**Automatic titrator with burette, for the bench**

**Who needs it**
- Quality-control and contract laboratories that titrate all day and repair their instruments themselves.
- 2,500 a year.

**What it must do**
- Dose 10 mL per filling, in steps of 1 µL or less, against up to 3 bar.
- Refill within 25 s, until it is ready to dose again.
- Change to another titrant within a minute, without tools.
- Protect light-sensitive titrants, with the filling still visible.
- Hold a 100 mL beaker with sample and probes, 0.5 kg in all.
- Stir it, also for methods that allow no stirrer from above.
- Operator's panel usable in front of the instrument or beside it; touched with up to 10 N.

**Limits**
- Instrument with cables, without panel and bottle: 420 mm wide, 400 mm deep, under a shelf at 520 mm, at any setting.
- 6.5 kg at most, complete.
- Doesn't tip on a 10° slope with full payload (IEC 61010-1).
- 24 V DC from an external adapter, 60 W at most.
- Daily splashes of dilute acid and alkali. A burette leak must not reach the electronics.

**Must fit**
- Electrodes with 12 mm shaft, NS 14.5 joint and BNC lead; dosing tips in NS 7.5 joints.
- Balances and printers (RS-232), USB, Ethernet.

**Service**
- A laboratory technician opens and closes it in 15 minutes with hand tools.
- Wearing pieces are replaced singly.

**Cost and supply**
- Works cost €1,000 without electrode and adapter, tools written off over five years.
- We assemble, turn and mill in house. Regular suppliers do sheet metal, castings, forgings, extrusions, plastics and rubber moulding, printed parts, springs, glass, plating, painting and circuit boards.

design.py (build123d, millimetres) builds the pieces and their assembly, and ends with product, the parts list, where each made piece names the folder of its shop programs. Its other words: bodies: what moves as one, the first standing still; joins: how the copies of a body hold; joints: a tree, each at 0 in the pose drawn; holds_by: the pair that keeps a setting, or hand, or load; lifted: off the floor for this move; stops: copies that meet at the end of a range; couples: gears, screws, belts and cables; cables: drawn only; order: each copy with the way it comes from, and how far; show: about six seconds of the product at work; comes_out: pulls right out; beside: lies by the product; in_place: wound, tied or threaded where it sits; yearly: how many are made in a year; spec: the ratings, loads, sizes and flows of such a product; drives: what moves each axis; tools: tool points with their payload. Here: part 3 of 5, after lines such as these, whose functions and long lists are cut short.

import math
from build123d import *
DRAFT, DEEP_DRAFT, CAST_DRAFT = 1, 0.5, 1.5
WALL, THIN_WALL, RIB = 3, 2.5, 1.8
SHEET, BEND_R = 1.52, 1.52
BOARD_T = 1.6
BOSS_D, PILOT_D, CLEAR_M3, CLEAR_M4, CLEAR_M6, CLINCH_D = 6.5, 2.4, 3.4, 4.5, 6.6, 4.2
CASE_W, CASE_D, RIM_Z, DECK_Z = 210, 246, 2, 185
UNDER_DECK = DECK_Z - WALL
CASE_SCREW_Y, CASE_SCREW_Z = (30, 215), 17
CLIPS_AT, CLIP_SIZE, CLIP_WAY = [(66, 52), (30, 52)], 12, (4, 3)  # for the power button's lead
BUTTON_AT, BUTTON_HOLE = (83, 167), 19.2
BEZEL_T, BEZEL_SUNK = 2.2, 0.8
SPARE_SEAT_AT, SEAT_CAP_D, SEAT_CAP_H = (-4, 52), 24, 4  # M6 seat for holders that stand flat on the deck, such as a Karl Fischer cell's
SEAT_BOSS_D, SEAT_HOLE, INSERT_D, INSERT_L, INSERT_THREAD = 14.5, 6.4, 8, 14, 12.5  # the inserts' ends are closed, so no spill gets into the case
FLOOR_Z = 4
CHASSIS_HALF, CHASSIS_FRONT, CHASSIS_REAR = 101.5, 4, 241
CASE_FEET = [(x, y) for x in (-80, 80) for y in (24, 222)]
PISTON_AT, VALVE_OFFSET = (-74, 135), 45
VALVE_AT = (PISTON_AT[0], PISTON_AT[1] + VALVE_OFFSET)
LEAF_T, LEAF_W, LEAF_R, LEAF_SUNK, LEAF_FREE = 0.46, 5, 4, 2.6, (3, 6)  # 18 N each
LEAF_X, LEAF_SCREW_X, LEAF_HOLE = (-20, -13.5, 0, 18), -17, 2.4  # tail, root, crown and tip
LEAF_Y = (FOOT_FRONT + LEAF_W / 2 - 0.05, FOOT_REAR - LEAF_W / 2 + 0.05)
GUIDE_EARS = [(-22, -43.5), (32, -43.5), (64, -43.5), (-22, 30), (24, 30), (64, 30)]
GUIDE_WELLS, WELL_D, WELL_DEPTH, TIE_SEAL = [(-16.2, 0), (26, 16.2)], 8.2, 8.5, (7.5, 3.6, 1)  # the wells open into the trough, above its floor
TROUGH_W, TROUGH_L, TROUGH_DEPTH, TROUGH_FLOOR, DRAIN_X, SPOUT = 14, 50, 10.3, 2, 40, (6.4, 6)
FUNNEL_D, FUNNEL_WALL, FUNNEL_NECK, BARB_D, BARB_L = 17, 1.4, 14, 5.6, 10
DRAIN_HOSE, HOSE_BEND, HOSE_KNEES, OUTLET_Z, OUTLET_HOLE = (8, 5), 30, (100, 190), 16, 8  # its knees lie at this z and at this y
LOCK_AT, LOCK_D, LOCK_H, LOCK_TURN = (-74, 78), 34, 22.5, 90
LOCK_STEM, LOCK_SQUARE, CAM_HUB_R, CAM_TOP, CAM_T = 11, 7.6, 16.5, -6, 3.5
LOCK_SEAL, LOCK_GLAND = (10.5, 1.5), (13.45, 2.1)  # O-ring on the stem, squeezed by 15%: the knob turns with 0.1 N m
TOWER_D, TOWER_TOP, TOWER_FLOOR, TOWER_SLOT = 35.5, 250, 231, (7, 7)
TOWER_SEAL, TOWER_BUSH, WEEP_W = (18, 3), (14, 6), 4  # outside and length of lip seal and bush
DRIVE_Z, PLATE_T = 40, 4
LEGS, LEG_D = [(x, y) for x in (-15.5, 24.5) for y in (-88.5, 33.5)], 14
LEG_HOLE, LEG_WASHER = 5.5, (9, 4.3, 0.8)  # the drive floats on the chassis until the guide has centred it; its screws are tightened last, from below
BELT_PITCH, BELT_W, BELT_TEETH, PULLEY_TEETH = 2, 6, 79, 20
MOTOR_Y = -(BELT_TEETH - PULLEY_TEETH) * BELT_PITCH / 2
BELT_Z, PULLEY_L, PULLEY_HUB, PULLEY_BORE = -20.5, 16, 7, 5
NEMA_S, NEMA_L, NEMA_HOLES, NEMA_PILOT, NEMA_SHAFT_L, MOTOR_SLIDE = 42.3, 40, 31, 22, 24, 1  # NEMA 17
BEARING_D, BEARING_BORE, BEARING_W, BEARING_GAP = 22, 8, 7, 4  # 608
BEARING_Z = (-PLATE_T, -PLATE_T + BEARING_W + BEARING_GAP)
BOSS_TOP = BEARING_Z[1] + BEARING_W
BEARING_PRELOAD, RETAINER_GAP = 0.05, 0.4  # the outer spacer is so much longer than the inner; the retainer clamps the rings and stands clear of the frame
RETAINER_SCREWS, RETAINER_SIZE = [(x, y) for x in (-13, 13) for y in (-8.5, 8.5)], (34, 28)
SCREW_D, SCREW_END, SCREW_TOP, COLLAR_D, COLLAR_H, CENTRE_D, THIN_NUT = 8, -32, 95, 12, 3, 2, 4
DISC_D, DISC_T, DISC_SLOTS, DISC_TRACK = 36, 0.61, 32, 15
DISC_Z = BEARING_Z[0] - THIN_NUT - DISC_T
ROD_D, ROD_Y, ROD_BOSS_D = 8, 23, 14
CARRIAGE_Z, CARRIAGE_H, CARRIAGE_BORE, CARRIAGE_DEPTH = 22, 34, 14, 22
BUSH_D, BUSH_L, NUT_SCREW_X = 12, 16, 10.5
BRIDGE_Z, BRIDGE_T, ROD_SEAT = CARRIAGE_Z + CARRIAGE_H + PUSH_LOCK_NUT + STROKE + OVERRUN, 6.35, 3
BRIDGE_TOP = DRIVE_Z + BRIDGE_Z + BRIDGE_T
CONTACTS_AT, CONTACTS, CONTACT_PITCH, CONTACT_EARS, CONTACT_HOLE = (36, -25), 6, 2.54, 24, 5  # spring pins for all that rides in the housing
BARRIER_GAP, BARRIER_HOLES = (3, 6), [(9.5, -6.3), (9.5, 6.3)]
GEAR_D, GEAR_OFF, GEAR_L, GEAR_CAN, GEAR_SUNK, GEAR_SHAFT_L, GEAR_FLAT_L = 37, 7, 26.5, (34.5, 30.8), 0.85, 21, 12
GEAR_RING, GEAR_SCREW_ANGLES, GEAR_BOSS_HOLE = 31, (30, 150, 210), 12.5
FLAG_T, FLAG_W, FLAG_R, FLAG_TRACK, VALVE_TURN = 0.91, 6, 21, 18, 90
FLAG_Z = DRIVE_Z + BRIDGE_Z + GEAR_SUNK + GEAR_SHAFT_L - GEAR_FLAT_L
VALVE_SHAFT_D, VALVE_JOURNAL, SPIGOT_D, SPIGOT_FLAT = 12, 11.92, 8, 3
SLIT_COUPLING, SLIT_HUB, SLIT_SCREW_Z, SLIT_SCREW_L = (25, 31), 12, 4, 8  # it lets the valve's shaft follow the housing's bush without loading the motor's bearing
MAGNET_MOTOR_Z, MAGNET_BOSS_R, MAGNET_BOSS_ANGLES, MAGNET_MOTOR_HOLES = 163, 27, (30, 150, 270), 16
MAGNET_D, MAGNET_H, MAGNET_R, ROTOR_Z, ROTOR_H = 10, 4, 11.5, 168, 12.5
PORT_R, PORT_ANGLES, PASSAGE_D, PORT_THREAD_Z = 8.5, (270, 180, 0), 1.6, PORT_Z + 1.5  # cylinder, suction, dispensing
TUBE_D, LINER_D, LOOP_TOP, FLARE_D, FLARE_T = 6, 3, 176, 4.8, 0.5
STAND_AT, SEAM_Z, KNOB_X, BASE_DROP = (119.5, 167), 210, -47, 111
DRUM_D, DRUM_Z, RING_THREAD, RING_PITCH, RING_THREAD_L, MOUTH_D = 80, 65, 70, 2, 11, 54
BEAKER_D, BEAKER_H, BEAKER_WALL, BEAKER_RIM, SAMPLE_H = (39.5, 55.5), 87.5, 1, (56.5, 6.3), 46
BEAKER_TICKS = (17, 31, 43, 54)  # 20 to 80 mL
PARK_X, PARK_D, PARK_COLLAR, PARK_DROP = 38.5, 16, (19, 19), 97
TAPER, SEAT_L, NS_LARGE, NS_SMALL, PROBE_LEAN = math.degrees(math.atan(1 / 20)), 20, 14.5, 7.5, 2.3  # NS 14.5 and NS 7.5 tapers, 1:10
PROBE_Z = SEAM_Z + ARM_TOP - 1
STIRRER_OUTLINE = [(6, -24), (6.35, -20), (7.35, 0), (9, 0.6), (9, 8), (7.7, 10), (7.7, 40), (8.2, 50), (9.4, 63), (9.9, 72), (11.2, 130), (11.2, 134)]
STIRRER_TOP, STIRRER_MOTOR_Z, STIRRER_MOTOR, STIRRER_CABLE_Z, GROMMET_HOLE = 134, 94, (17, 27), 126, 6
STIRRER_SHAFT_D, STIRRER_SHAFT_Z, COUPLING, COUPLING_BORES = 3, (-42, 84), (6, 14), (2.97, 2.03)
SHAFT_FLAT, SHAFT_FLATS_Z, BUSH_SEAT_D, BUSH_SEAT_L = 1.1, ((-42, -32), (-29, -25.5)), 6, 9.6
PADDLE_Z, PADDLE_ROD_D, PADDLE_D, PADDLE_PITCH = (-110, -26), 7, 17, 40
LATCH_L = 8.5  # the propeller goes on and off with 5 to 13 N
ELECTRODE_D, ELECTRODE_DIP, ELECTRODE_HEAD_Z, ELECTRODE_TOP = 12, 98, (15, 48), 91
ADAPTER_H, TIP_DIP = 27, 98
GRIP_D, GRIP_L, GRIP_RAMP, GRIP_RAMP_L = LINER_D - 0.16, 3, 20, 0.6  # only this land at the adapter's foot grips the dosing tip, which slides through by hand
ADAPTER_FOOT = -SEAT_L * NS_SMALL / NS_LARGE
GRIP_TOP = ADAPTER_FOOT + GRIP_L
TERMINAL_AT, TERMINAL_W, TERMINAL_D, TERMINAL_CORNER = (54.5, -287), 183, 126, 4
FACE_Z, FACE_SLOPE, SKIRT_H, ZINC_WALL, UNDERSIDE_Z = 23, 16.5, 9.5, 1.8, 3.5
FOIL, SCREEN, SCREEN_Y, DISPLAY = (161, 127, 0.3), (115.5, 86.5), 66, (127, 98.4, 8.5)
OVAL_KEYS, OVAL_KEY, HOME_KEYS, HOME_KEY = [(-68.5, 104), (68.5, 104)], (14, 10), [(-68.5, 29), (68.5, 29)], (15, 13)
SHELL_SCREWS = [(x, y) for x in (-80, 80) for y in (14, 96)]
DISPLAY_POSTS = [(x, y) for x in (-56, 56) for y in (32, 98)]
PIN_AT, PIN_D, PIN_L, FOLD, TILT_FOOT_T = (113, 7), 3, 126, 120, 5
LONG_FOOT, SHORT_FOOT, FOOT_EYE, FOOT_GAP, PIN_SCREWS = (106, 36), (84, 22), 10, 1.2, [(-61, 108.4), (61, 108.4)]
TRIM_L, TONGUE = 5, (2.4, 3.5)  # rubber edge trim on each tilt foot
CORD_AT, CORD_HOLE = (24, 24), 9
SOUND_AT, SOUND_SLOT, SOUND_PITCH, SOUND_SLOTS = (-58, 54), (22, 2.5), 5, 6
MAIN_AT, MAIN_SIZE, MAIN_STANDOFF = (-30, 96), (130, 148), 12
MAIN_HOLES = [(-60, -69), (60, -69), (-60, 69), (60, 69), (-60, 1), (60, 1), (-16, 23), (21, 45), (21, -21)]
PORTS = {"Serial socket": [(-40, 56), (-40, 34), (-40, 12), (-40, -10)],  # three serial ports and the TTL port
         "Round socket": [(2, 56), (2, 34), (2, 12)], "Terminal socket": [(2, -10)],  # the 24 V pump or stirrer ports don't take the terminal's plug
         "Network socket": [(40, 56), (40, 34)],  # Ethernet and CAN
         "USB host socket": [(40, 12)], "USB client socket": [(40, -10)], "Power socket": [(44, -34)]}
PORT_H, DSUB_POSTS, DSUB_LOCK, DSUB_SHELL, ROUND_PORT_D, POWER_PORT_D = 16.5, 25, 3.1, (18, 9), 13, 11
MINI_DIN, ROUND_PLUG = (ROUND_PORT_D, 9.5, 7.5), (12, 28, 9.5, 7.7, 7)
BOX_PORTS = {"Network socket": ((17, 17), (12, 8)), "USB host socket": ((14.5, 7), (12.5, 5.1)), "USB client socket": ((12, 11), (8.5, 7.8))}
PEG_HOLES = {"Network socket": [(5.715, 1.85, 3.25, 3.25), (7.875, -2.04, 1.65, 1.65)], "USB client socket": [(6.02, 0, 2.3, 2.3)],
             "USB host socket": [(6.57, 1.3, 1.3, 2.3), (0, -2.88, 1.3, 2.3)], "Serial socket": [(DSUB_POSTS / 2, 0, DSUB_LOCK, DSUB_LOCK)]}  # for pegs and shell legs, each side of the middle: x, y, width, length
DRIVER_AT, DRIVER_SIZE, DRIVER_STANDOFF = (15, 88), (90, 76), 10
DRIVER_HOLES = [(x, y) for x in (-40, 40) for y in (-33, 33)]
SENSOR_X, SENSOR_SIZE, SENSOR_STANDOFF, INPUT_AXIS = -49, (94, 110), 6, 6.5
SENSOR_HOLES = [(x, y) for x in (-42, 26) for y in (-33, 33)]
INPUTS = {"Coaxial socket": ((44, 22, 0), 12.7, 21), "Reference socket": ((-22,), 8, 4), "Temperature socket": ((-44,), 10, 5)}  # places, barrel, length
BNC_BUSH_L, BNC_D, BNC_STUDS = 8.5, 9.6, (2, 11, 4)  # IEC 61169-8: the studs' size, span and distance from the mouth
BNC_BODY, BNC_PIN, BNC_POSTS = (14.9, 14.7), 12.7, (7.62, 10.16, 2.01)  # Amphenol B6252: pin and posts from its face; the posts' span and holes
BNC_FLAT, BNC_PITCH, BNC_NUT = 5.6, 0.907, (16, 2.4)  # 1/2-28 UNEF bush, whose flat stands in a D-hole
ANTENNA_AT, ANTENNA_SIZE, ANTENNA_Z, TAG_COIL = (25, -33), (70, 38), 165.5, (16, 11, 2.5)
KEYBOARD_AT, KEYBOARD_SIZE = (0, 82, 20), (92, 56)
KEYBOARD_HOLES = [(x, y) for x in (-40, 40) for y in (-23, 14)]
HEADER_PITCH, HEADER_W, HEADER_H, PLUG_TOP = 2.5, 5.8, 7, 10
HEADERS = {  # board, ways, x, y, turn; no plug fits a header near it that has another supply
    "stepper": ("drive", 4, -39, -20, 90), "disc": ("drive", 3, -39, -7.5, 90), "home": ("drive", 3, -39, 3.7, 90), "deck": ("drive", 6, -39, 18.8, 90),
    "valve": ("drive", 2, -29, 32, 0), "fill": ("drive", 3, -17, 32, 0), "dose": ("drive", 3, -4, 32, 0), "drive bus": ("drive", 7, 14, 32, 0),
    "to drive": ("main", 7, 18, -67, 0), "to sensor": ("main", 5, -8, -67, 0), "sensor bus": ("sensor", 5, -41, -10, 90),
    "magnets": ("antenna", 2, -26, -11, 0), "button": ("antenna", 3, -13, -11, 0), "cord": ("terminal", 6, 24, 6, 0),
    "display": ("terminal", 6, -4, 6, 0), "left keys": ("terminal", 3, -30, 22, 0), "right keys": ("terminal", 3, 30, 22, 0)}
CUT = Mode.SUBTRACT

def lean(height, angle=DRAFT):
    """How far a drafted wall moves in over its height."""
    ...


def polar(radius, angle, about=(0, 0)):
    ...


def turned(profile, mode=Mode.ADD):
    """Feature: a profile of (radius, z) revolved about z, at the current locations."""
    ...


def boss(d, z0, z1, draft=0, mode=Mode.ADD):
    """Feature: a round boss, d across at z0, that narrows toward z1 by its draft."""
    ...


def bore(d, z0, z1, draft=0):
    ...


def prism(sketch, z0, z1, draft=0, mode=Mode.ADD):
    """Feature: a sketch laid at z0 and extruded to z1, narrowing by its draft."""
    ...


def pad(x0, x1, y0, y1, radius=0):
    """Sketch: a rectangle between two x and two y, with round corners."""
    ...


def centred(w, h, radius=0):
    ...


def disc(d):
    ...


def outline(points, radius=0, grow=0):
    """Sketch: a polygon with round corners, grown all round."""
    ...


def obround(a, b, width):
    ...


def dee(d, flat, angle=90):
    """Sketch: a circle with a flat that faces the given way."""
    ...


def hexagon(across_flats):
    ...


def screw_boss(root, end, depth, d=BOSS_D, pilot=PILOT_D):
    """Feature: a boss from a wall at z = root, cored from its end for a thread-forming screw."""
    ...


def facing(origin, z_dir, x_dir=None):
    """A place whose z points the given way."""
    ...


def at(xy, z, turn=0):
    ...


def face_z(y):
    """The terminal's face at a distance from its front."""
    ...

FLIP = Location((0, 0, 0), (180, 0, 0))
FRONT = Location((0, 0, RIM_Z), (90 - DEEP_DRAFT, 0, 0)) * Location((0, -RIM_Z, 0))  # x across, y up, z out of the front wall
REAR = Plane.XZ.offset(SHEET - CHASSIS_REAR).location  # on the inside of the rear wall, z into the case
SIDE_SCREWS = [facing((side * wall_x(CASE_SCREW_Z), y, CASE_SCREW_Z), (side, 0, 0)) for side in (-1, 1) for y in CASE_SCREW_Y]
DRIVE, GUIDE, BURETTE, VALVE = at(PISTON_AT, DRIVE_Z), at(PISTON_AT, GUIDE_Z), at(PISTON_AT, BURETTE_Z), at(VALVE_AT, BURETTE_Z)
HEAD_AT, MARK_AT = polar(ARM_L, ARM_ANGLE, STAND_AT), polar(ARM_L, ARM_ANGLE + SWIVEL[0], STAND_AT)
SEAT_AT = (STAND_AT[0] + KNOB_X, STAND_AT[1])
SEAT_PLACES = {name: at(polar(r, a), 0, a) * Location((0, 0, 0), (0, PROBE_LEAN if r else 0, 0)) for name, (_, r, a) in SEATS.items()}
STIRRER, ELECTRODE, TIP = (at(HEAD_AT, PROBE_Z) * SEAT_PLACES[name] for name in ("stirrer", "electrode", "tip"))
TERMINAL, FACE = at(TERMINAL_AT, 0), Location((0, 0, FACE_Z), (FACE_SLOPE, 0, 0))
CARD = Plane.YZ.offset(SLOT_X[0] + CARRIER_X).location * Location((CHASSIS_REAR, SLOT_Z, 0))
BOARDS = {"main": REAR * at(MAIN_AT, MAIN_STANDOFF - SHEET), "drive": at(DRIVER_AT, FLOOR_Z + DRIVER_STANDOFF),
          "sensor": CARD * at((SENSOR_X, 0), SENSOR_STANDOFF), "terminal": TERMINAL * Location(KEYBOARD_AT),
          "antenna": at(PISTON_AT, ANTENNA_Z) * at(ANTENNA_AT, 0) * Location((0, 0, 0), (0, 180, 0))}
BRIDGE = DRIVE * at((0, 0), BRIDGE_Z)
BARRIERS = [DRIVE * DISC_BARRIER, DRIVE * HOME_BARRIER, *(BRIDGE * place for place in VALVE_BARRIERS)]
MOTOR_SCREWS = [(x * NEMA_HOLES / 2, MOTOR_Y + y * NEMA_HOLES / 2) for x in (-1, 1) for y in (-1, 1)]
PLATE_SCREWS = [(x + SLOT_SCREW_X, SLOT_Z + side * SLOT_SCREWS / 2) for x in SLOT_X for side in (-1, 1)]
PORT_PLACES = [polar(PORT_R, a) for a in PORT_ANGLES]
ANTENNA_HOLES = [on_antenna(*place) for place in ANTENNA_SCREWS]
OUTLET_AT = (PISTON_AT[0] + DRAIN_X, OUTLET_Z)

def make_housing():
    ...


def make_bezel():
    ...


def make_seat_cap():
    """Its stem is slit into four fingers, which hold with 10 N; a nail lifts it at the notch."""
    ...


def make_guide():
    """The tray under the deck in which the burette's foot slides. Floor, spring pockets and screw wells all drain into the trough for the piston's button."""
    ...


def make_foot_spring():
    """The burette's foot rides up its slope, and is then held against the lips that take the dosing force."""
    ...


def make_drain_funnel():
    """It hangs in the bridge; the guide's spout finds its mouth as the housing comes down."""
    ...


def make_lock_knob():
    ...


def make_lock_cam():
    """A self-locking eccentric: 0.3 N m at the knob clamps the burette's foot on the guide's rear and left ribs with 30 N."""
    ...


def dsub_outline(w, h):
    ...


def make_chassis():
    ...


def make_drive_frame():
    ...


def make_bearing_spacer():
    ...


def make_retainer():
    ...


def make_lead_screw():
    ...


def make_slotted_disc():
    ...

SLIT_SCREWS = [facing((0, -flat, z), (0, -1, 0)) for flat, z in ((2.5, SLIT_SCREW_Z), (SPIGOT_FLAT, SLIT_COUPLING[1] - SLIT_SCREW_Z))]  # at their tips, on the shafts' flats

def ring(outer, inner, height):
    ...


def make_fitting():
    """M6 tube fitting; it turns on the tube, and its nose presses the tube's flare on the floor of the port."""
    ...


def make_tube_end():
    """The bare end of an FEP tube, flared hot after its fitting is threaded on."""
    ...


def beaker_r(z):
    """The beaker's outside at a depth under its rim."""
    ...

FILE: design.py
def make_beaker():
    floor = BEAKER_WALL - BEAKER_H
    with BuildPart() as beaker:
        turned([(0, -BEAKER_H), (beaker_r(-BEAKER_H), -BEAKER_H), (beaker_r(0), 0), (0, 0)])
        fillet(beaker.edges().group_by(Axis.Z)[0], 2.5)
        boss(BEAKER_RIM[0], 0, -BEAKER_RIM[1], DRAFT)  # a straight rim for the clamping ring
        bore(BEAKER_RIM[0] - 3, 0, 1.5 - BEAKER_RIM[1], DRAFT)
        turned([(0, floor), (beaker_r(floor) - BEAKER_WALL - 1.3, floor), (beaker_r(floor + 1.5) - BEAKER_WALL, floor + 1.5), (beaker_r(-2) - BEAKER_WALL, -2), (0, -2)], CUT)
        for height in BEAKER_TICKS:
            with Locations(at(polar(beaker_r(height - BEAKER_H) - 0.2, -50), height - BEAKER_H, -50)):
                prism(centred(0.8, 5), -0.4, 0.4)
    return beaker.part


def make_parking_sleeve():
    """Keeps an electrode wet between titrations."""
    r, (collar, high), low = PARK_D / 2, PARK_COLLAR, -PARK_DROP
    end = r - lean(low, DEEP_DRAFT)
    with BuildPart() as sleeve:
        turned([(0, low), (end, low), (r, 0), (collar / 2 - 0.2, 0), (collar / 2, high), (0, high)])
        fillet(sleeve.edges().group_by(Axis.Z)[0], 5)
        turned([(0, low + 1.3), (end - 4, low + 1.3), (end - 1.2, low + 4.5), (r - 1.2, 1.5), (collar / 2 - 1.6, 2.5), (collar / 2 - 1.3, high), (0, high)], CUT)
    return sleeve.part


def make_tip_adapter():
    with BuildPart() as adapter:
        boss(NS_SMALL + 0.24, 0, ADAPTER_FOOT, TAPER)
        boss(NS_SMALL, 0, ADAPTER_H - 8)
        turned([(0, ADAPTER_H - 10), (NS_SMALL / 2, ADAPTER_H - 10), (4.2, ADAPTER_H - 8), (4.2, ADAPTER_H), (0, ADAPTER_H)])
        bore(TUBE_D + 0.3, ADAPTER_H, ADAPTER_H - 6, DRAFT)
        bore(GRIP_D, ADAPTER_FOOT, GRIP_TOP)
        bore(GRIP_D, GRIP_TOP, GRIP_TOP + GRIP_RAMP_L, -GRIP_RAMP)  # lead-in
        bore(GRIP_D + 2 * lean(GRIP_RAMP_L, GRIP_RAMP), GRIP_TOP + GRIP_RAMP_L, ADAPTER_H - 6, -DEEP_DRAFT)
    return adapter.part


def stirrer_bore(mode=CUT):
    """Feature: the stirrer's inside; four ribs grip the motor."""
    floor, seat = STIRRER_OUTLINE[0][1] + BUSH_SEAT_L + 2, STIRRER_MOTOR[0] / 2
    with BuildPart(mode=Mode.PRIVATE) as inside:
        turned([(0, STIRRER_TOP), (9.2, STIRRER_TOP), (seat + 0.2, STIRRER_MOTOR_Z), (7.2, STIRRER_MOTOR_Z), (6.9, 64), (5.4, 44), (4.9, 2), (4, floor), (0, floor)])
        with PolarLocations(seat + 0.5, 4, 45):
            turned([(0, STIRRER_MOTOR_Z), (0.6, STIRRER_MOTOR_Z), (0.6, STIRRER_MOTOR_Z + 22), (0, STIRRER_MOTOR_Z + 24)], CUT)
    add(inside.part, mode=mode)


def make_stirrer_body():
    nose = STIRRER_OUTLINE[0][1]
    with BuildPart() as body:
        turned([(0, nose), *STIRRER_OUTLINE, (0, STIRRER_TOP)])
        stirrer_bore()
        bore(STIRRER_SHAFT_D + 1, nose + BUSH_SEAT_L + 2, nose)
        bore(BUSH_SEAT_D, nose, nose + BUSH_SEAT_L)  # seats of the bush and the lip seal
        bore(8, nose, nose + 3)
        with Locations(facing((0, 0, STIRRER_CABLE_Z), (0, 1, 0))):
            bore(GROMMET_HOLE + 0.1, 12, 6, DRAFT)
    return body.part

def make_stirrer_cap():
    """Its two legs keep the motor down in its seat."""
    r = STIRRER_OUTLINE[-1][0]
    with BuildPart() as cap:
        boss(2 * r, 0, THIN_WALL)
        fillet(cap.edges().group_by(Axis.Z)[-1], 1)
        boss(18.6, 0, -4, 1.9)
        bore(15, -4, 0.5, DRAFT)
        with PolarLocations(STIRRER_MOTOR[0] / 2 - 0.7, 2):
            prism(centred(1.6, 5), 0.5, STIRRER_MOTOR_Z + STIRRER_MOTOR[1] - STIRRER_TOP, DEEP_DRAFT)
    return cap.part


def make_stirrer_shaft():
    """Its lower flat drives the propeller, whose latch drops into the upper one."""
    with BuildPart() as shaft:
        boss(STIRRER_SHAFT_D, *STIRRER_SHAFT_Z)
        chamfer(shaft.edges().filter_by(GeomType.CIRCLE), 0.3)
        for heights in SHAFT_FLATS_Z:
            prism(pad(-3, 3, SHAFT_FLAT, 3), *heights, mode=CUT)
    return shaft.part


def make_stirrer_coupling():
    """Pressed on the stirrer's shaft, and bonded to the motor's, which bears no press force."""
    with BuildPart() as coupling:
        boss(COUPLING[0], 0, COUPLING[1])
        bore(COUPLING_BORES[0], 0, COUPLING[1] / 2)
        bore(COUPLING_BORES[1], 0, COUPLING[1])
    return coupling.part


def propeller_socket(mode=CUT):
    """Feature: a sliding fit on the stirrer's shaft and its flat."""
    prism(dee(STIRRER_SHAFT_D + 0.06, SHAFT_FLAT + 0.05), PADDLE_Z[1], STIRRER_SHAFT_Z[0], mode=mode)


def make_propeller():
    """The flat of its socket carries the torque; a window frees one side of its top as a latch, with a ramp each way."""
    (low, top), socket, catch = PADDLE_Z, STIRRER_SHAFT_Z[0], SHAFT_FLATS_Z[1][0]
    hook, clear = SHAFT_FLAT + 0.05, STIRRER_SHAFT_D / 2 + 0.1
    window = [(0, top - LATCH_L), (clear, top - LATCH_L), (clear, catch - 0.1), (hook, catch - 0.1 + clear - hook), (hook, top - 1.2), (hook + 1.1, top + 1), (0, top + 1)]
    with BuildPart() as rod:
        turned([(0, low), (1.6, low), (2.1, low + 0.5), (2.1, low + 8), (PADDLE_ROD_D / 2, low + 12), (PADDLE_ROD_D / 2, top - 1), (PADDLE_ROD_D / 2 - 1, top), (0, top)])
        propeller_socket()
        for side in (-1, 1):
            with Locations(facing((0, 0, 0), (side, 0, 0), (0, side, 0))):
                prism(obround((0, low + 10.5), (0, socket - 3), 2.8), PADDLE_ROD_D / 2, 0.9, 3 * DRAFT, CUT)  # cored flutes
                prism(outline([(side * y, z) for y, z in window[::side]]), 0, PADDLE_ROD_D / 2, -DRAFT, CUT)
                with Locations(at((0, low + 4), 0, PADDLE_PITCH)):
                    prism(centred(6.5, 1.7, 0.6), 0, PADDLE_D / 2, DRAFT)
    return rod.part


# Terminal


def under_face(drop, sketch, z0, z1, draft, keep=Keep.BOTTOM):
    """A drafted block, cut off by a plane that lies drop under the terminal's face."""
    with BuildPart() as block:
        prism(sketch, z0, z1, draft)
        split(bisect_by=Plane(Location((0, 0, -drop)) * FACE), keep=keep)
    return block.part


def terminal_plan(inset):
    return pad(inset - TERMINAL_W / 2, TERMINAL_W / 2 - inset, inset, TERMINAL_D - inset, max(TERMINAL_CORNER - inset, 1.5))


def on_face(x, y):
    """Where a point of the terminal's face lies, seen from above."""
    return x, y * math.cos(math.radians(FACE_SLOPE))


TERMINAL_TOP = face_z(TERMINAL_D) + 2
SHELL_BOSS_L = 11


def make_terminal_top():
    low = FACE_Z - SKIRT_H - 1
    with BuildPart() as shell:
        add(under_face(0, terminal_plan(0), low, TERMINAL_TOP, DEEP_DRAFT))
        fillet(shell.faces().sort_by(Axis(FACE))[-1].edges(), 1)
        split(bisect_by=Plane(Location((0, 0, -SKIRT_H)) * FACE))
        add(under_face(ZINC_WALL, terminal_plan(ZINC_WALL - 0.4), low, TERMINAL_TOP, DRAFT), mode=CUT)
        for x, y in SHELL_SCREWS:
            add(under_face(ZINC_WALL / 2, Pos(x, y) * disc(BOSS_D + 0.7), face_z(y) + 1, face_z(y) - SHELL_BOSS_L, 2 * DRAFT))
            with Locations((x, y)):
                bore(2.6, face_z(y) - SHELL_BOSS_L, face_z(y) - 2.8, DEEP_DRAFT)
        with Locations(on_face(0, SCREEN_Y)):
            prism(centred(*on_face(SCREEN[0] + 1.5, SCREEN[1] + 2), 1.5), TERMINAL_TOP, low, DRAFT, CUT)
        with Locations(*[on_face(x, y) for x, y in OVAL_KEYS + HOME_KEYS]):
            bore(5, TERMINAL_TOP, low, DRAFT)
    return shell.part


def make_terminal_base():
    floor, (pin_y, pin_z) = UNDERSIDE_Z + THIN_WALL, PIN_AT
    stop = pin_y + (TILT_FOOT_T / 2 + (pin_z - UNDERSIDE_Z) * math.sin(math.radians(FOLD - 90))) / math.cos(math.radians(FOLD - 90))
    recess, roof = (-LONG_FOOT[0] / 2 - FOOT_GAP - 0.05, LONG_FOOT[0] / 2 + FOOT_GAP + 0.05, pin_y - LONG_FOOT[1] - 4, stop), 2 * pin_z - UNDERSIDE_Z
    with BuildPart() as base:
        add(under_face(SKIRT_H, terminal_plan(0), TERMINAL_TOP, UNDERSIDE_Z, DEEP_DRAFT))
        fillet(base.edges().group_by(Axis.Z)[0], 2)
        prism(terminal_plan(THIN_WALL), TERMINAL_TOP, floor, DEEP_DRAFT, CUT)
        prism(pad(recess[0] - 2.2, recess[1] + 2.2, recess[2] - 2.2, recess[3] + 2.2, 3), floor, roof + 2.2, DRAFT)
        for x, y in PIN_SCREWS:
            prism(pad(x - 7, x + 7, y - 7, y + 8, 2), floor, pin_z + PIN_D / 2 + 1.2, DRAFT)
            with Locations((x, y)):
                boss(BOSS_D, floor, roof + 3.5, DRAFT)
                bore(10, UNDERSIDE_Z, pin_z - PIN_D / 2)
                bore(PILOT_D, UNDERSIDE_Z, roof + 2)
        prism(pad(-PIN_L / 2 - 0.5, PIN_L / 2 + 0.5, pin_y - PIN_D / 2 - 0.1, pin_y + PIN_D / 2 + 0.1), UNDERSIDE_Z, pin_z + PIN_D / 2, DEEP_DRAFT, CUT)
        for x, y in SHELL_SCREWS:
            top = face_z(y) - SHELL_BOSS_L
            with Locations((x, y)):
                boss(12, floor, top, DRAFT)
                bore(8, UNDERSIDE_Z, top - THIN_WALL, DRAFT)
                bore(CLEAR_M3, top - THIN_WALL, top)
        for x, y in DISPLAY_POSTS:  # they hold the display against the top
            with BuildSketch(mode=Mode.PRIVATE) as cross:
                with Locations((x, y)):
                    Rectangle(9, 2.2)
                    Rectangle(2.2, 9)
            add(under_face(ZINC_WALL + DISPLAY[2] / math.cos(math.radians(FACE_SLOPE)), cross.sketch, floor, face_z(y), DEEP_DRAFT))
        with Locations(KEYBOARD_AT[:2]):
            with Locations(*KEYBOARD_HOLES):
                screw_boss(floor, KEYBOARD_AT[2], 8.5)
        prism(pad(*recess, 1), UNDERSIDE_Z, roof, DRAFT, CUT)  # the tilt feet fold into this, and stop on its rear edge
        with Locations(SOUND_AT):  # the buzzer sounds through the floor
            with GridLocations(0, SOUND_PITCH, 1, SOUND_SLOTS):
                prism(centred(*SOUND_SLOT, 1), floor, UNDERSIDE_Z, 2 * DRAFT, CUT)
        with Locations(facing((CORD_AT[0], TERMINAL_D, CORD_AT[1]), (0, 1, 0))):
            bore(CORD_HOLE, 1, -THIN_WALL - 1.5)
    return base.part


def tilt_foot(width, length, gap=0):
    """A flap on the terminal's hinge pin, braked by O-rings beside its eyes; gap leaves room for a smaller one inside it."""
    eye = (width - SHORT_FOOT[0]) / 2 - gap if gap else FOOT_EYE
    length -= TRIM_L
    with BuildPart() as foot:
        prism(pad(-width / 2, width / 2, -length, 0, 1), 0, TILT_FOOT_T / 2, DRAFT)
        with Locations(*[(side * (width - eye) / 2, 0) for side in (-1, 1)]):
            with Locations(facing((0, 0, 0), (1, 0, 0))):
                boss(PIN_D + 3.4, -eye / 2, eye / 2)
        prism(pad(-width / 2, width / 2, -length, 0, 1), 0, -TILT_FOOT_T / 2, DRAFT)
        prism(pad(2.5 - width / 2, width / 2 - 2.5, 2.5 - length, -4, 1), -TILT_FOOT_T / 2, 0, DRAFT, CUT)
        prism(pad(1 - width / 2, width / 2 - 1, -length - TONGUE[1], 1 - length), -TONGUE[0] / 2, TONGUE[0] / 2)  # tongue for the rubber trim
        if gap:
            prism(centred(SHORT_FOOT[0] + 2 * gap, 2 * (SHORT_FOOT[1] + gap)), TILT_FOOT_T, -TILT_FOOT_T, mode=CUT)
        prism(centred(width - 2 * eye, PIN_D + 1), TILT_FOOT_T, -TILT_FOOT_T, mode=CUT)
        with Locations(facing((0, 0, 0), (1, 0, 0))):
            bore(PIN_D + 0.2, -width, width)
    return foot.part


def make_long_foot():
    return tilt_foot(*LONG_FOOT, FOOT_GAP)


def make_short_foot():
    return tilt_foot(*SHORT_FOOT)


def make_foil():
    with BuildPart() as foil:
        with BuildSketch():
            with Locations((0, SCREEN_Y)):
                RectangleRounded(*FOIL[:2], 1)
                RectangleRounded(*SCREEN, 0.8, mode=CUT)
            with Locations(*OVAL_KEYS):
                SlotOverall(OVAL_KEY[0] + 0.6, OVAL_KEY[1] + 0.6, mode=CUT)
            with Locations(*HOME_KEYS):
                RectangleRounded(HOME_KEY[0] + 0.6, HOME_KEY[1] + 0.6, 1, mode=CUT)
        extrude(amount=FOIL[2])
    return foil.part


# Boards


def bare_board(size, holes, hole_d=3.2):
    with BuildPart() as board:
        with BuildSketch():
            Rectangle(*size)
            with Locations(*holes):
                Circle(hole_d / 2, mode=CUT)
        extrude(amount=BOARD_T)
    return board.part


def make_main_board():
    with BuildPart() as board:
        add(bare_board(MAIN_SIZE, MAIN_HOLES))
        for name, holes in PEG_HOLES.items():
            for x, y, wide, long in holes:
                with Locations(*[(across + side, up + y) for across, up in PORTS[name] for side in sorted({-x, x})]):
                    prism(obround((0, (wide - long) / 2), (0, (long - wide) / 2), wide) if long > wide else disc(wide), 0, BOARD_T, mode=CUT)
    return board.part


def make_drive_board():
    return bare_board(DRIVER_SIZE, DRIVER_HOLES)


def make_sensor_board():
    back, span, hole = BNC_POSTS
    with BuildPart() as board:
        add(bare_board(SENSOR_SIZE, SENSOR_HOLES))
        with Locations(*[(-SENSOR_X - back, y + side * span / 2) for y in INPUTS["Coaxial socket"][0] for side in (-1, 1)]):
            bore(hole, 0, BOARD_T)
    return board.part


def make_antenna_board():
    return bare_board(ANTENNA_SIZE, ANTENNA_HOLES, 2.7)


def make_terminal_board():
    return bare_board(KEYBOARD_SIZE, KEYBOARD_HOLES)


# Standard parts and bought units

HEADS = {"ISO4762": {3: (5.5, 3, 2.5), 4: (7, 4, 3), 6: (10, 6, 5)}, "ISO7380": {3: (5.7, 1.65, 2), 4: (7.6, 2.2, 2.5)},
         "ISO7045": {2.5: (5, 2.1, 0), 3: (5.6, 2.4, 0)}, "TAPPING": {2.2: (4.2, 1.8, 0), 2.9: (5.5, 2.4, 0), 3.5: (6.8, 2.6, 0)}}  # across, high, key


def screw(standard, d, length):
    across, high, key = HEADS[standard][d]
    crown = {"ISO4762": (0.1 * d, 0.1 * d), "ISO7380": (0.25 * across, 0.8 * high)}.get(standard, (0.2 * across, 0.55 * high))
    point = (0.4 * d, 0.8 * d) if standard == "TAPPING" else (0.12 * d, 0.12 * d)
    with BuildPart() as part:
        turned([(0, -length), (d / 2 - point[0], -length), (d / 2, point[1] - length), (d / 2, 0), (across / 2, 0), (across / 2, high - crown[1]), (across / 2 - crown[0], high), (0, high)])
        for recess in [hexagon(key)] if key else [centred(0.5 * across, 0.6), centred(0.6, 0.5 * across)]:
            prism(recess, high, 0.45 * high, mode=CUT)
    return part.part


def make_countersunk_screw(length=8):
    with BuildPart() as part:
        turned([(0, -length), (1.2, -length), (1.5, 0.3 - length), (1.5, -1.86), (3.36, 0), (0, 0)])
        prism(hexagon(2), 0, -1.3, mode=CUT)
    return part.part


def set_screw(length, d=3):
    with BuildPart() as part:
        turned([(0, -length), (0.38 * d, -length), (d / 2, 0.12 * d - length), (d / 2, 0), (0, 0)])
        prism(hexagon(d / 2), 0, -d / 2, mode=CUT)
    return part.part


def thin_nut(d, across_flats, high):
    with BuildPart() as nut:
        prism(hexagon(across_flats), 0, high)
        r = across_flats / 2
        turned([(d / 2, 0), (r - 0.3, 0), (1.2 * r, 0.2 * high), (1.2 * r, 0.8 * high), (r - 0.3, high), (d / 2, high)], Mode.INTERSECT)
    return nut.part


def make_stand_bolt():
    with BuildPart() as bolt:
        prism(hexagon(10), 0, 4)
        turned([(0, 0), (3, 0), (3, -39.3), (2.3, -40), (0, -40)])
    return bolt.part


def make_clinch_nut():
    with BuildPart() as nut:
        turned([(1.5, -0.9), (CLINCH_D / 2, -0.9), (CLINCH_D / 2, 0), (3.15, 0), (3.15, 1.5), (1.5, 1.5)])
    return nut.part


def make_insert():
    with BuildPart() as insert:
        boss(INSERT_D, 0, -INSERT_L)
        bore(6, 0, -INSERT_THREAD)
    return insert.part


def rubber_foot(d, high):
    with BuildPart() as foot:
        turned([(0, 0), (d / 2, 0), (0.42 * d, -high), (0, -high)])
    return foot.part


def o_ring(inside, cord):
    with BuildPart() as seal:
        Torus((inside + cord) / 2, cord / 2)
    return seal.part


def make_bearing_outer():
    with BuildPart() as outer:
        turned([(6.55, 0.3), (9.2, 0.3), (9.2, 0), (BEARING_D / 2 - 0.3, 0), (BEARING_D / 2, 0.3), (BEARING_D / 2, BEARING_W - 0.3), (BEARING_D / 2 - 0.3, BEARING_W),
                (9.2, BEARING_W), (9.2, BEARING_W - 0.3), (6.55, BEARING_W - 0.3)])
    return outer.part


def make_guide_rod():
    length = BRIDGE_Z + ROD_SEAT
    with BuildPart() as rod:
        boss(ROD_D - 0.01, 0, length)
        chamfer(rod.edges().filter_by(GeomType.CIRCLE), 0.5)
        bore(4, 0, 10)
        bore(4, length, length - 10)
    return rod.part


def make_drain_hose():
    """From the funnel's neck to the outlet in the rear wall; it stays on the chassis when the housing comes off."""
    y, top = PISTON_AT[1], BRIDGE_TOP - FUNNEL_NECK - 1
    with BuildPart() as hose:
        with BuildLine(Plane.YZ) as route:
            FilletPolyline((y, top), (y, HOSE_KNEES[0]), (HOSE_KNEES[1], OUTLET_Z), (CHASSIS_REAR - SHEET - 3, OUTLET_Z), radius=HOSE_BEND)
        with BuildSketch(Plane((0, y, top))):
            Circle(DRAIN_HOSE[0] / 2)
            Circle(DRAIN_HOSE[1] / 2, mode=CUT)
        sweep(path=route.wire())
    return hose.part


def make_drain_outlet():
    """It snaps into a wall whose outside lies at z = 0, and has a barb on each side: the outer one takes a waste line."""
    r, barb, inside = OUTLET_HOLE / 2, BARB_D / 2, -SHEET - 2
    with BuildPart() as outlet:
        turned([(0, inside - BARB_L), (barb - 0.4, inside - BARB_L), (barb, inside - 6), (barb - 0.2, inside - 6), (barb - 0.2, inside), (r - 0.4, inside), (r + 0.4, -SHEET), (r, -SHEET),
                (r, 0), (r + 1.5, 0), (r + 1.5, 1.5), (barb - 0.2, 1.5), (barb - 0.2, 7.5), (barb, 7.5), (barb - 0.4, 1.5 + BARB_L), (0, 1.5 + BARB_L)])
        bore(3.4, inside - BARB_L, 1.5 + BARB_L)
    return outlet.part


def make_spring_pins():
    """Drawn pressed in by half of their 2 mm travel, on the pads of the antenna board."""
    with BuildPart() as block:
        prism(centred((CONTACTS + 0.5) * CONTACT_PITCH, 6), 0, 3)
        prism(obround((-CONTACT_EARS / 2, 0), (CONTACT_EARS / 2, 0), 6), 0, 1.2)
        with GridLocations(CONTACT_EARS, 0, 2, 1):
            bore(3.2, 0, 1.2)
        with GridLocations(CONTACT_PITCH, 0, CONTACTS, 1):
            boss(1, 3, ANTENNA_Z - BOARD_T - BRIDGE_TOP)
    return block.part


def make_cable_clip():
    (wide, high), base = CLIP_WAY, 1.2
    with BuildPart() as clip:
        prism(centred(CLIP_SIZE, CLIP_SIZE, 1), 0, base)
        prism(centred(6, wide + 2), base, base + high + 1)
        prism(centred(8, wide), base, base + high, mode=CUT)
        prism(pad(-4, 4, 0, wide), base, base + 1, mode=CUT)
    return clip.part


def edge_trim(width, length):
    """U-section on the tongue of a tilt foot."""
    with BuildPart() as trim:
        with BuildSketch(Plane.YZ) as section:
            add(pad(-length, TRIM_L - length, -TILT_FOOT_T / 2, TILT_FOOT_T / 2))
            fillet(section.vertices().group_by(Axis.X)[0], 1.5)
            add(pad(TRIM_L - TONGUE[1] - length, 0, 0.15 - TONGUE[0] / 2, TONGUE[0] / 2 - 0.15), mode=CUT)
        extrude(amount=width / 2 - 1, both=True)
    return trim.part


def make_tower_bush():
    with BuildPart() as bush:
        (outer, length), inner = TOWER_BUSH, VALVE_SHAFT_D / 2 + 0.04
        turned([(inner, 1), (10, 1), (10, 0), (outer / 2, 0), (outer / 2, -length), (inner, -length)])
    return bush.part


def make_stepper():
    with BuildPart() as motor:
        for z0, z1, corner in ((0, -8, 3), (-8, 9 - NEMA_L, 5.5), (9 - NEMA_L, -NEMA_L, 3)):
            with BuildSketch(Plane.XY.offset(z0)) as section:
                Rectangle(NEMA_S, NEMA_S)
                chamfer(section.vertices(), corner)
            extrude(amount=z1 - z0)
        boss(NEMA_PILOT, 0, 2)
        bore(PULLEY_BORE + 0.2, 2, -7)
        with GridLocations(NEMA_HOLES, NEMA_HOLES, 2, 2):
            bore(3, 0, -4.5)
        prism(pad(NEMA_S / 2 - 1, NEMA_S / 2 + 6, -7, 7), 8 - NEMA_L, 1 - NEMA_L)  # plug
    return motor.part


def make_stepper_shaft():
    with BuildPart() as shaft:
        boss(PULLEY_BORE, -6.8, NEMA_SHAFT_L)
        prism(pad(PULLEY_BORE / 2 - 0.5, 5, -3, 3), NEMA_SHAFT_L, NEMA_SHAFT_L - 15, mode=CUT)
    return shaft.part


PULLEY_R = PULLEY_TEETH * BELT_PITCH / (2 * math.pi)
PULLEY_SCREW = facing((PULLEY_BORE / 2 - 0.5 + 5, 0, PULLEY_HUB / 2), (1, 0, 0))


def make_pulley():
    """GT2, 20 teeth; the hub's end lies on z = 0."""
    with BuildPart() as pulley:
        boss(16, 0, PULLEY_HUB + 1)
        boss(16, PULLEY_L - 1, PULLEY_L)
        with BuildSketch(Plane.XY.offset(PULLEY_HUB + 1)):
            Circle(PULLEY_R - 0.254)
            with PolarLocations(PULLEY_R - 0.254, PULLEY_TEETH):
                Rectangle(1.5, 1.2, mode=CUT)
        extrude(amount=PULLEY_L - PULLEY_HUB - 2)
        bore(PULLEY_BORE, 0, PULLEY_L)
        with Locations(PULLEY_SCREW):
            bore(3, 2, -6)
    return pulley.part


def make_belt():
    """GT2 belt, drawn without its teeth"""
    with BuildPart() as belt:
        prism(obround((0, 0), (0, MOTOR_Y), 2 * (PULLEY_R + 0.376)), -BELT_W / 2, BELT_W / 2)
        prism(obround((0, 0), (0, MOTOR_Y), 2 * (PULLEY_R - 0.254)), -BELT_W / 2, BELT_W / 2, mode=CUT)
    return belt.part


def make_light_barrier():
    """Its beam stands over the origin; the flag comes in from -x."""
    with BuildPart() as barrier:
        prism(pad(-1.2, 13, -3, 3), 0, 9)
        prism(pad(-3, 6, -4, 4), *BARRIER_GAP, mode=CUT)
        prism(pad(6.5, 13, -9.5, 9.5, 1.5), 0, 2)
        with Locations(*BARRIER_HOLES):
            bore(3.2, 0, 2)
    return barrier.part


def make_gear_motor():
    with BuildPart() as motor:
        with Locations((0, GEAR_OFF)):
            boss(GEAR_D, 0, -GEAR_L)
            boss(GEAR_CAN[0], -GEAR_L, -GEAR_L - GEAR_CAN[1])
            boss(10, -GEAR_L - GEAR_CAN[1], -GEAR_L - GEAR_CAN[1] - 2.5)
            with PolarLocations(GEAR_RING / 2, 6, 30):
                bore(3, 0, -3)
            with GridLocations(22, 0, 2, 1):
                prism(centred(0.5, 3), -GEAR_L - GEAR_CAN[1], -GEAR_L - GEAR_CAN[1] - 6)
        boss(12, 0, 6)
        bore(6.06, 6, -6)
    return motor.part


def make_gear_motor_shaft():
    with BuildPart() as shaft:
        boss(6, -5.9, GEAR_SHAFT_L)
        chamfer(shaft.edges().group_by(Axis.Z)[-1], 0.5)
        prism(pad(-4, 4, -5, -2.5), GEAR_SHAFT_L, GEAR_SHAFT_L - GEAR_FLAT_L, mode=CUT)
    return shaft.part


def make_slit_coupling():
    """Its slits are drawn as shallow grooves"""
    d, length = SLIT_COUPLING
    with BuildPart() as coupling:
        boss(d, 0, length)
        bore(6, 0, SLIT_HUB)
        bore(SPIGOT_D, length, SLIT_HUB)
        for z in range(10, length - 9, 2):
            turned([(d / 2 - 3, z), (d, z), (d, z + 0.6), (d / 2 - 3, z + 0.6)], CUT)
        with Locations(*SLIT_SCREWS):
            bore(4, -1, d / 2)
    return coupling.part


def dc_motor(d, length, nose, shaft, holes=0):
    with BuildPart() as motor:
        boss(d, 0, -length)
        boss(nose, 0, 2 if holes else 1)
        bore(shaft + 0.1, 2, -6)
        with GridLocations(0.6 * d, 0, 2, 1):
            prism(centred(0.5, 2), -length, -length - 3)
        if holes:
            with GridLocations(holes, 0, 2, 1):
                bore(2.5, 0, -3)
    return motor.part


def rod(d, z0, z1):
    with BuildPart() as pin:
        boss(d, z0, z1)
        chamfer(pin.edges().filter_by(GeomType.CIRCLE), min(0.1 * d, 0.2))
    return pin.part


def make_button_body():
    with BuildPart() as body:
        turned([(0, -30), (8.5, -30), (8.5, -16), (9.5, -16), (9.5, 0), (11, 0), (11, 1.2), (10.2, 2), (7.35, 2), (7.35, -3), (0, -3)])
        with GridLocations(9.5, 0, 2, 1):
            prism(centred(0.5, 2.8), -30, -37)
    return body.part


def make_electrode():
    r = ELECTRODE_D / 2
    with BuildPart() as glass:
        turned([(0, -ELECTRODE_DIP), (r - 1.5, -ELECTRODE_DIP), (r - 1.5, 9 - ELECTRODE_DIP), (r, 12 - ELECTRODE_DIP), (r, ELECTRODE_HEAD_Z[0]), (0, ELECTRODE_HEAD_Z[0])])
        fillet(glass.edges().group_by(Axis.Z)[0], r - 2)
        boss(NS_LARGE + 0.1, 1, -SEAT_L, TAPER)
    return glass.part


def make_electrode_head():
    low, top = ELECTRODE_HEAD_Z
    grooves = [p for z in (low + 12, low + 17) for p in ((8, z), (7.5, z + 0.5), (7.5, z + 1.5), (8, z + 2))]
    with BuildPart() as head:
        turned([(0, low), (7.5, low), (8, low + 1), *grooves, (8, top - 5), (7, top - 4), (7, top), (5, top), (5, top + 8), (0, top + 8)])
        with Locations(facing((0, 0, low + 6), (-0.6, -0.8, 0))):
            boss(6.5, 0, 10.5)  # stopper of the filling hole
    return head.part


def make_electrode_plug():
    low = ELECTRODE_HEAD_Z[1]
    with BuildPart() as plug:
        turned([(5, low), (7.8, low), (7.8, low + 18), (6.5, low + 24), (3.2, ELECTRODE_TOP), (0, ELECTRODE_TOP), (0, low + 8.5), (5, low + 8.5)])
    return plug.part


def make_dosing_tip():
    with BuildPart() as tip:
        turned([(PASSAGE_D / 2, ADAPTER_H - 6), (LINER_D / 2 + 0.02, ADAPTER_H - 6), (LINER_D / 2 + 0.02, 8 - TIP_DIP), (0.9, -TIP_DIP), (0.4, -TIP_DIP), (PASSAGE_D / 2, 8 - TIP_DIP)])
    return tip.part


def make_sample():
    """The solution in the beaker, round the probes and the propeller's sweep."""
    floor, level, lift = BEAKER_WALL - BEAKER_H, SAMPLE_H - BEAKER_H, at((0, 0), PROBE_Z - SEAM_Z - DRUM_Z)
    with BuildPart() as sample:
        turned([(0, floor), (beaker_r(floor) - BEAKER_WALL - 1.3, floor), (beaker_r(floor + 1.5) - BEAKER_WALL, floor + 1.5), (beaker_r(level) - BEAKER_WALL, level), (0, level)])
        for name, d, dip in (("stirrer", PADDLE_D, -PADDLE_Z[0]), ("electrode", ELECTRODE_D, ELECTRODE_DIP), ("tip", LINER_D, TIP_DIP)):
            with Locations(tuple((lift * SEAT_PLACES[name] * at((0, 0), -dip)).position)):
                bore(d + 2.5, SAMPLE_H, -0.6)
    return sample.part


def make_display():
    with BuildPart() as display:
        prism(centred(*DISPLAY[:2], 1), 0, -DISPLAY[2])
        prism(centred(SCREEN[0] - 1.5, SCREEN[1] - 1.5, 1), 0, 1.5)  # touch panel
    return display.part


def membrane_key(sketch):
    with BuildPart() as key:
        prism(sketch, 0, 0.7, 20)
    return key.part


def cord_bush(hole, wall, cord, tail):
    """Moulded on its cable; it snaps into a wall whose outside lies at z = 0."""
    r, inner = hole / 2, cord / 2 + 0.05
    with BuildPart() as bush:
        turned([(inner, -wall - 2), (r - 0.3, -wall - 2), (r + 0.7, -wall), (r, -wall), (r, 0), (r + 1.3, 0), (r + 1.3, 1.5), (inner + 1.3, 2.5), (inner + 0.8, tail), (inner, tail)])
    return bush.part


def header(ways):
    """JST XH header, whose slot keys its plug."""
    length = (ways + 1) * HEADER_PITCH
    with BuildPart() as socket:
        prism(centred(length, HEADER_W), 0, HEADER_H)
        prism(centred(length - 1.6, HEADER_W - 1.6), HEADER_H, 2, mode=CUT)
        prism(pad(-0.8, 0.8, -HEADER_W, 0), HEADER_H, 3, mode=CUT)
    return socket.part


def header_plug(ways):
    with BuildPart() as plug:
        prism(centred((ways + 1) * HEADER_PITCH - 1.6, HEADER_W - 1.55), 2, PLUG_TOP)
        prism(pad(-0.6, 0.6, -HEADER_W / 2, 0), 3.2, PLUG_TOP)
    return plug.part


def make_serial_socket():
    """Nine-pin D-sub, upright, with its two locking posts, which reach down to the board and ground its shell."""
    flange = MAIN_STANDOFF - SHEET
    with BuildPart() as socket:
        prism(centred(20, 10), 0, flange - 1)
        prism(centred(30.8, 12.5, 1), flange - 1, flange)
        prism(dsub_outline(*DSUB_SHELL).mirror(Plane.XZ), flange, PORT_H)
        prism(dsub_outline(DSUB_SHELL[0] - 1.2, DSUB_SHELL[1] - 1.2).mirror(Plane.XZ), PORT_H, flange, mode=CUT)
        with Locations(*[(2.77 * (k - (n - 1) / 2), y) for n, y in ((5, -1.42), (4, 1.42)) for k in range(n)]):
            boss(1, flange, PORT_H - 1)
        with GridLocations(DSUB_POSTS, 0, 2, 1):
            boss(4.8, 0, PORT_H)
            bore(2.8, PORT_H, flange + 1)
    return socket.part


def round_socket(d, mouth, core):
    with BuildPart() as socket:
        prism(centred(d + 1, d + 1), 0, MAIN_STANDOFF - SHEET)
        boss(d, 0, PORT_H - 3)
        bore(mouth, PORT_H, PORT_H - 11)
        boss(core, 0, PORT_H - 4)
    return socket.part


def box_socket(name):
    outside, mouth = BOX_PORTS[name]
    with BuildPart() as socket:
        prism(centred(*outside), 0, PORT_H - 2)
        prism(centred(*mouth), PORT_H, 5, mode=CUT)
        prism(pad(-mouth[0] / 3, mouth[0] / 3, -mouth[1] / 2, 0.2 - mouth[1] / 4), 5, PORT_H - 4)
    return socket.part


def input_socket(name):
    """An angled socket that stands on the sensor board and looks along +x."""
    _, barrel, length = INPUTS[name]
    with BuildPart() as socket:
        deep, wide = BNC_BODY if name == "Coaxial socket" else (14, 13)
        prism(pad(-deep, 0, -wide / 2, wide / 2), 0, 2 * INPUT_AXIS)
        with Locations(facing((0, 0, INPUT_AXIS), (1, 0, 0))):
            if name == "Coaxial socket":  # insulated 1/2 inch bush, and the barrel with its two bayonet studs
                prism(dee(barrel, BNC_FLAT, 0), 0, BNC_BUSH_L)
                boss(BNC_D, 0, length)
                with Locations(facing((0, 0, length - BNC_STUDS[2]), (1, 0, 0))):
                    boss(BNC_STUDS[0], -BNC_STUDS[1] / 2, BNC_STUDS[1] / 2)
                bore(BNC_D - 1.3, length, BNC_BUSH_L)
            else:
                boss(barrel, 0, length)
                bore(barrel - 3.5, length, -4)
    return socket.part


def make_coaxial_plug():
    """Its bayonet slots are drawn straight"""
    with BuildPart() as plug:
        add(cable_plug(14, 20, 14, BNC_D, 9))
        prism(centred(BNC_STUDS[1] + 0.6, BNC_STUDS[0] + 0.4), -9, BNC_STUDS[0] - BNC_STUDS[2], mode=CUT)
    return plug.part


def cable_plug(d, length, sleeve, inside, reach):
    """A round plug: its sleeve goes reach into or over its socket, its grip stands on z = 0."""
    with BuildPart() as plug:
        turned([(0, 0), (d / 2, 0), (d / 2, 0.65 * length), (3, length), (0, length)])
        turned([(inside / 2, 0), (sleeve / 2, 0), (sleeve / 2, -reach), (inside / 2, -reach)])
    return plug.part


UP, DOWN, LEFT, RIGHT, FORE, AFT = (0, 0, 1), (0, 0, -1), (-1, 0, 0), (1, 0, 0), (0, -1, 0), (0, 1, 0)
STEPPER = DRIVE * at((0, MOTOR_Y), 0) * FLIP
PULLEYS = [DRIVE * at((0, 0), BELT_Z - (PULLEY_L + PULLEY_HUB) / 2), STEPPER * at((0, 0), -BELT_Z - (PULLEY_L + PULLEY_HUB) / 2)]
CARRIAGE = DRIVE * at((0, 0), CARRIAGE_Z)
GEAR_MOTOR = BRIDGE * at((0, VALVE_OFFSET), GEAR_SUNK)
VALVE_COUPLING = at(VALVE_AT, FLAG_Z + FLAG_T)
MAGNET_MOTOR = at(MARK_AT, MAGNET_MOTOR_Z)
LOCK = at(LOCK_AT, DECK_Z, -LOCK_TURN)
BUTTON = FRONT * at(BUTTON_AT, BEZEL_T - BEZEL_SUNK)

TUBE_ENDS = [BURETTE, *(VALVE * at(port, 0) for port in PORT_PLACES)]
SCREEN_FACE = TERMINAL * FACE
LEAVES = [GUIDE * at((0, y), -LEAF_SUNK) for y in LEAF_Y]
SPRING_PINS = BRIDGE * at(CONTACTS_AT, BRIDGE_T)
CLIPS = [at(place, UNDER_DECK) * FLIP for place in CLIPS_AT]
HINGE_PIN = TERMINAL * Location((0, *PIN_AT))
CORD_BUSH = TERMINAL * facing((CORD_AT[0], TERMINAL_D - 0.3, CORD_AT[1]), AFT)
GROMMET = STIRRER * facing((0, STIRRER_OUTLINE[-1][0] - 0.1, STIRRER_CABLE_Z), AFT)
SOCKETS = {name: [BOARDS["main"] * at(place, 0) * FLIP for place in places] for name, places in PORTS.items()}
INPUT_PLACES = {name: [CARD * at((0, y), SENSOR_STANDOFF + BOARD_T) for y in places] for name, (places, _, _) in INPUTS.items()}
STIRRER_PLUG, TERMINAL_PLUG = (SOCKETS[name][0] * at((0, 0), PORT_H - 3) for name in ("Round socket", "Terminal socket"))
SENSOR_PLUG = INPUT_PLACES["Coaxial socket"][0] * facing((INPUTS["Coaxial socket"][2], 0, INPUT_AXIS), RIGHT)
WAYS = {ways: [name for name, entry in HEADERS.items() if entry[1] == ways] for ways in range(2, 8)}

if __name__ == "__main__":
    m3x6, m3x8, m4x10, tapping = screw("ISO7045", 3, 6), screw("ISO7045", 3, 8), screw("ISO4762", 4, 10), screw("TAPPING", 2.9, 9.5)
    button_m3, m6x12, countersunk, clinch = screw("ISO7380", 3, 8), screw("ISO4762", 6, 12), make_countersunk_screw(), make_clinch_nut()
    standoffs = {length: ring(CLINCH_D, 3, length) for length in (MAIN_STANDOFF, DRIVER_STANDOFF, SENSOR_STANDOFF)}
    barrier, pulley, fitting, guide_rod, serial = make_light_barrier(), make_pulley(), make_fitting(), make_guide_rod(), make_serial_socket()
    bearing_outer, bearing_inner, lock_nut, bush = make_bearing_outer(), ring(12.5, BEARING_BORE, BEARING_W), thin_nut(SCREW_D, 13, THIN_NUT), ring(BUSH_D + 0.03, ROD_D + 0.03, BUSH_L)
    headers, plugs = {ways: header(ways) for ways in WAYS}, {ways: header_plug(ways) for ways in WAYS}
    round_port, network, coaxial = round_socket(*MINI_DIN), box_socket("Network socket"), input_socket("Coaxial socket")
    case_foot, terminal_foot, magnet, insert = rubber_foot(16, FLOOR_Z), rubber_foot(12, UNDERSIDE_Z), rod(MAGNET_D, 0, MAGNET_H), make_insert()
    frame_screw, motor_screw, antenna_screw, can_screw = screw("ISO7380", 4, 10), screw("ISO4762", 3, 8), screw("TAPPING", 2.2, 6.5), screw("ISO7045", 2.5, 4)
    grub, pin_washer, foot_ring, tube_end = set_screw(5), ring(9, 3.2, 0.8), o_ring(PIN_D, 1.5), make_tube_end()
    oval_key, home_key = membrane_key(obround(((OVAL_KEY[1] - OVAL_KEY[0]) / 2, 0), ((OVAL_KEY[0] - OVAL_KEY[1]) / 2, 0), OVAL_KEY[1])), membrane_key(centred(*HOME_KEY, 1))
    leaf, clip, coupling_screw, coaxial_nut = make_foot_spring(), make_cable_clip(), set_screw(SLIT_SCREW_L, 4), thin_nut(INPUTS["Coaxial socket"][1], *BNC_NUT)
    tie_screw, tie_seal, frame_washer = screw("ISO7045", 3, 12), ring(*TIE_SEAL), ring(*LEG_WASHER)
    assembly = Compound(children=[
        Location() * make_chassis(),  # Chassis-1
        *[at(place, FLOOR_Z) * case_foot for place in CASE_FEET],  # Case foot
        *[facing((side * (CHASSIS_HALF - SHEET), y, CASE_SCREW_Z), (-side, 0, 0)) * clinch for side in (-1, 1) for y in CASE_SCREW_Y],  # Clinch nut
        *[REAR * at(place, 0) * clinch for place in PLATE_SCREWS],  # Clinch nut
        *[REAR * at(MAIN_AT, -SHEET) * at(hole, 0) * standoffs[MAIN_STANDOFF] for hole in MAIN_HOLES],  # Main standoff
        *[at(DRIVER_AT, FLOOR_Z) * at(hole, 0) * standoffs[DRIVER_STANDOFF] for hole in DRIVER_HOLES],  # Drive standoff
        Location() * make_housing(),  # Housing-1
        *[place * at((0, 0), 0.05) * countersunk for place in SIDE_SCREWS],  # Case screw
        *[at(place, UNDER_DECK) * insert for place in (SEAT_AT, SPARE_SEAT_AT)],  # Seat insert
        at(SPARE_SEAT_AT, DECK_Z) * make_seat_cap(),  # Seat cap-1
        FRONT * at(BUTTON_AT, -BEZEL_SUNK) * make_bezel(),  # Bezel-1
        BUTTON * make_button_body(),  # Power switch-1
        BUTTON * rod(14.5, -0.5, 2.3),  # Power button-1
        FRONT * at(BUTTON_AT, -WALL - 3) * thin_nut(19, 22, 3),  # Switch nut-1
        *[place * clip for place in CLIPS],  # Cable clip
        GUIDE * make_guide(),  # Burette guide-1
        *[place * leaf for place in LEAVES],  # Foot spring
        *[place * at((LEAF_SCREW_X, 0), LEAF_T) * antenna_screw for place in LEAVES],  # Foot spring screw
        BRIDGE * at((DRAIN_X, 0), BRIDGE_T) * make_drain_funnel(),  # Drain funnel-1
        at((OUTLET_AT[0], 0), 0) * make_drain_hose(),  # Drain hose-1
        REAR * at(OUTLET_AT, -SHEET) * FLIP * make_drain_outlet(),  # Drain outlet-1
        *[GUIDE * at(ear, -THIN_WALL) * FLIP * tapping for ear in GUIDE_EARS],  # Guide screw
        *[GUIDE * at(well, -WELL_DEPTH) * tie_seal for well in GUIDE_WELLS],  # Tie screw seal
        *[GUIDE * at(well, TIE_SEAL[2] - WELL_DEPTH) * tie_screw for well in GUIDE_WELLS],  # Bridge tie screw
        LOCK * make_lock_knob(),  # Lock knob-1
        LOCK * at((0, 0), CAM_TOP + LOCK_GLAND[1] / 2) * o_ring(*LOCK_SEAL),  # Lock seal-1
        LOCK * at((0, 0), CAM_TOP) * make_lock_cam(),  # Lock cam-1
        LOCK * at((0, 0), CAM_TOP - CAM_T - 2) * FLIP * screw("TAPPING", 3.5, 13),  # Lock screw-1
        at(VALVE_AT, TOWER_FLOOR - TOWER_BUSH[1]) * FLIP * make_tower_bush(),  # Tower bush-1
        at(VALVE_AT, TOWER_FLOOR + 1) * ring(TOWER_SEAL[0] + 0.2, VALVE_JOURNAL - 0.08, TOWER_SEAL[1]),  # Tower seal-1

        DRIVE * make_drive_frame(),  # Drive frame-1
        *[at(PISTON_AT, FLOOR_Z) * at(leg, 0) * FLIP * frame_washer for leg in LEGS],  # Frame washer
        *[at(PISTON_AT, FLOOR_Z) * at(leg, -LEG_WASHER[2]) * FLIP * frame_screw for leg in LEGS],  # Frame screw
        *[DRIVE * at((0, 0), z) * bearing_outer for z in BEARING_Z],  # Bearing outer ring
        *[DRIVE * at((0, 0), z) * bearing_inner for z in BEARING_Z],  # Bearing inner ring
        DRIVE * at((0, 0), BEARING_Z[0] + BEARING_W - BEARING_PRELOAD / 2) * make_bearing_spacer(),  # Bearing spacer-1
        DRIVE * at((0, 0), BEARING_Z[0] + BEARING_W) * ring(12, 8.2, BEARING_GAP),  # Spacer sleeve-1
        DRIVE * at((0, 0), BOSS_TOP) * make_retainer(),  # Bearing retainer-1
        *[DRIVE * at(place, BOSS_TOP + SHEET) * button_m3 for place in RETAINER_SCREWS],  # Retainer screw
        DRIVE * make_lead_screw(),  # Lead screw-1
        *[DRIVE * at((0, 0), z) * lock_nut for z in (DISC_Z + DISC_T, DISC_Z - THIN_NUT)],  # Spindle nut
        DRIVE * at((0, 0), DISC_Z) * make_slotted_disc(),  # Slotted disc-1
        *[place * barrier for place in BARRIERS],  # Light barrier
        *[place * at(hole, 2) * m3x6 for place in BARRIERS for hole in BARRIER_HOLES],  # Barrier screw
        STEPPER * make_stepper(),  # Stepper-1
        STEPPER * make_stepper_shaft(),  # Stepper shaft-1
        *[DRIVE * at(place, -PLATE_T) * FLIP * motor_screw for place in MOTOR_SCREWS],  # Stepper screw
        *[place * pulley for place in PULLEYS],  # Pulley
        *[place * PULLEY_SCREW * grub for place in PULLEYS],  # Pulley screw
        DRIVE * at((0, 0), BELT_Z) * make_belt(),  # Belt-1
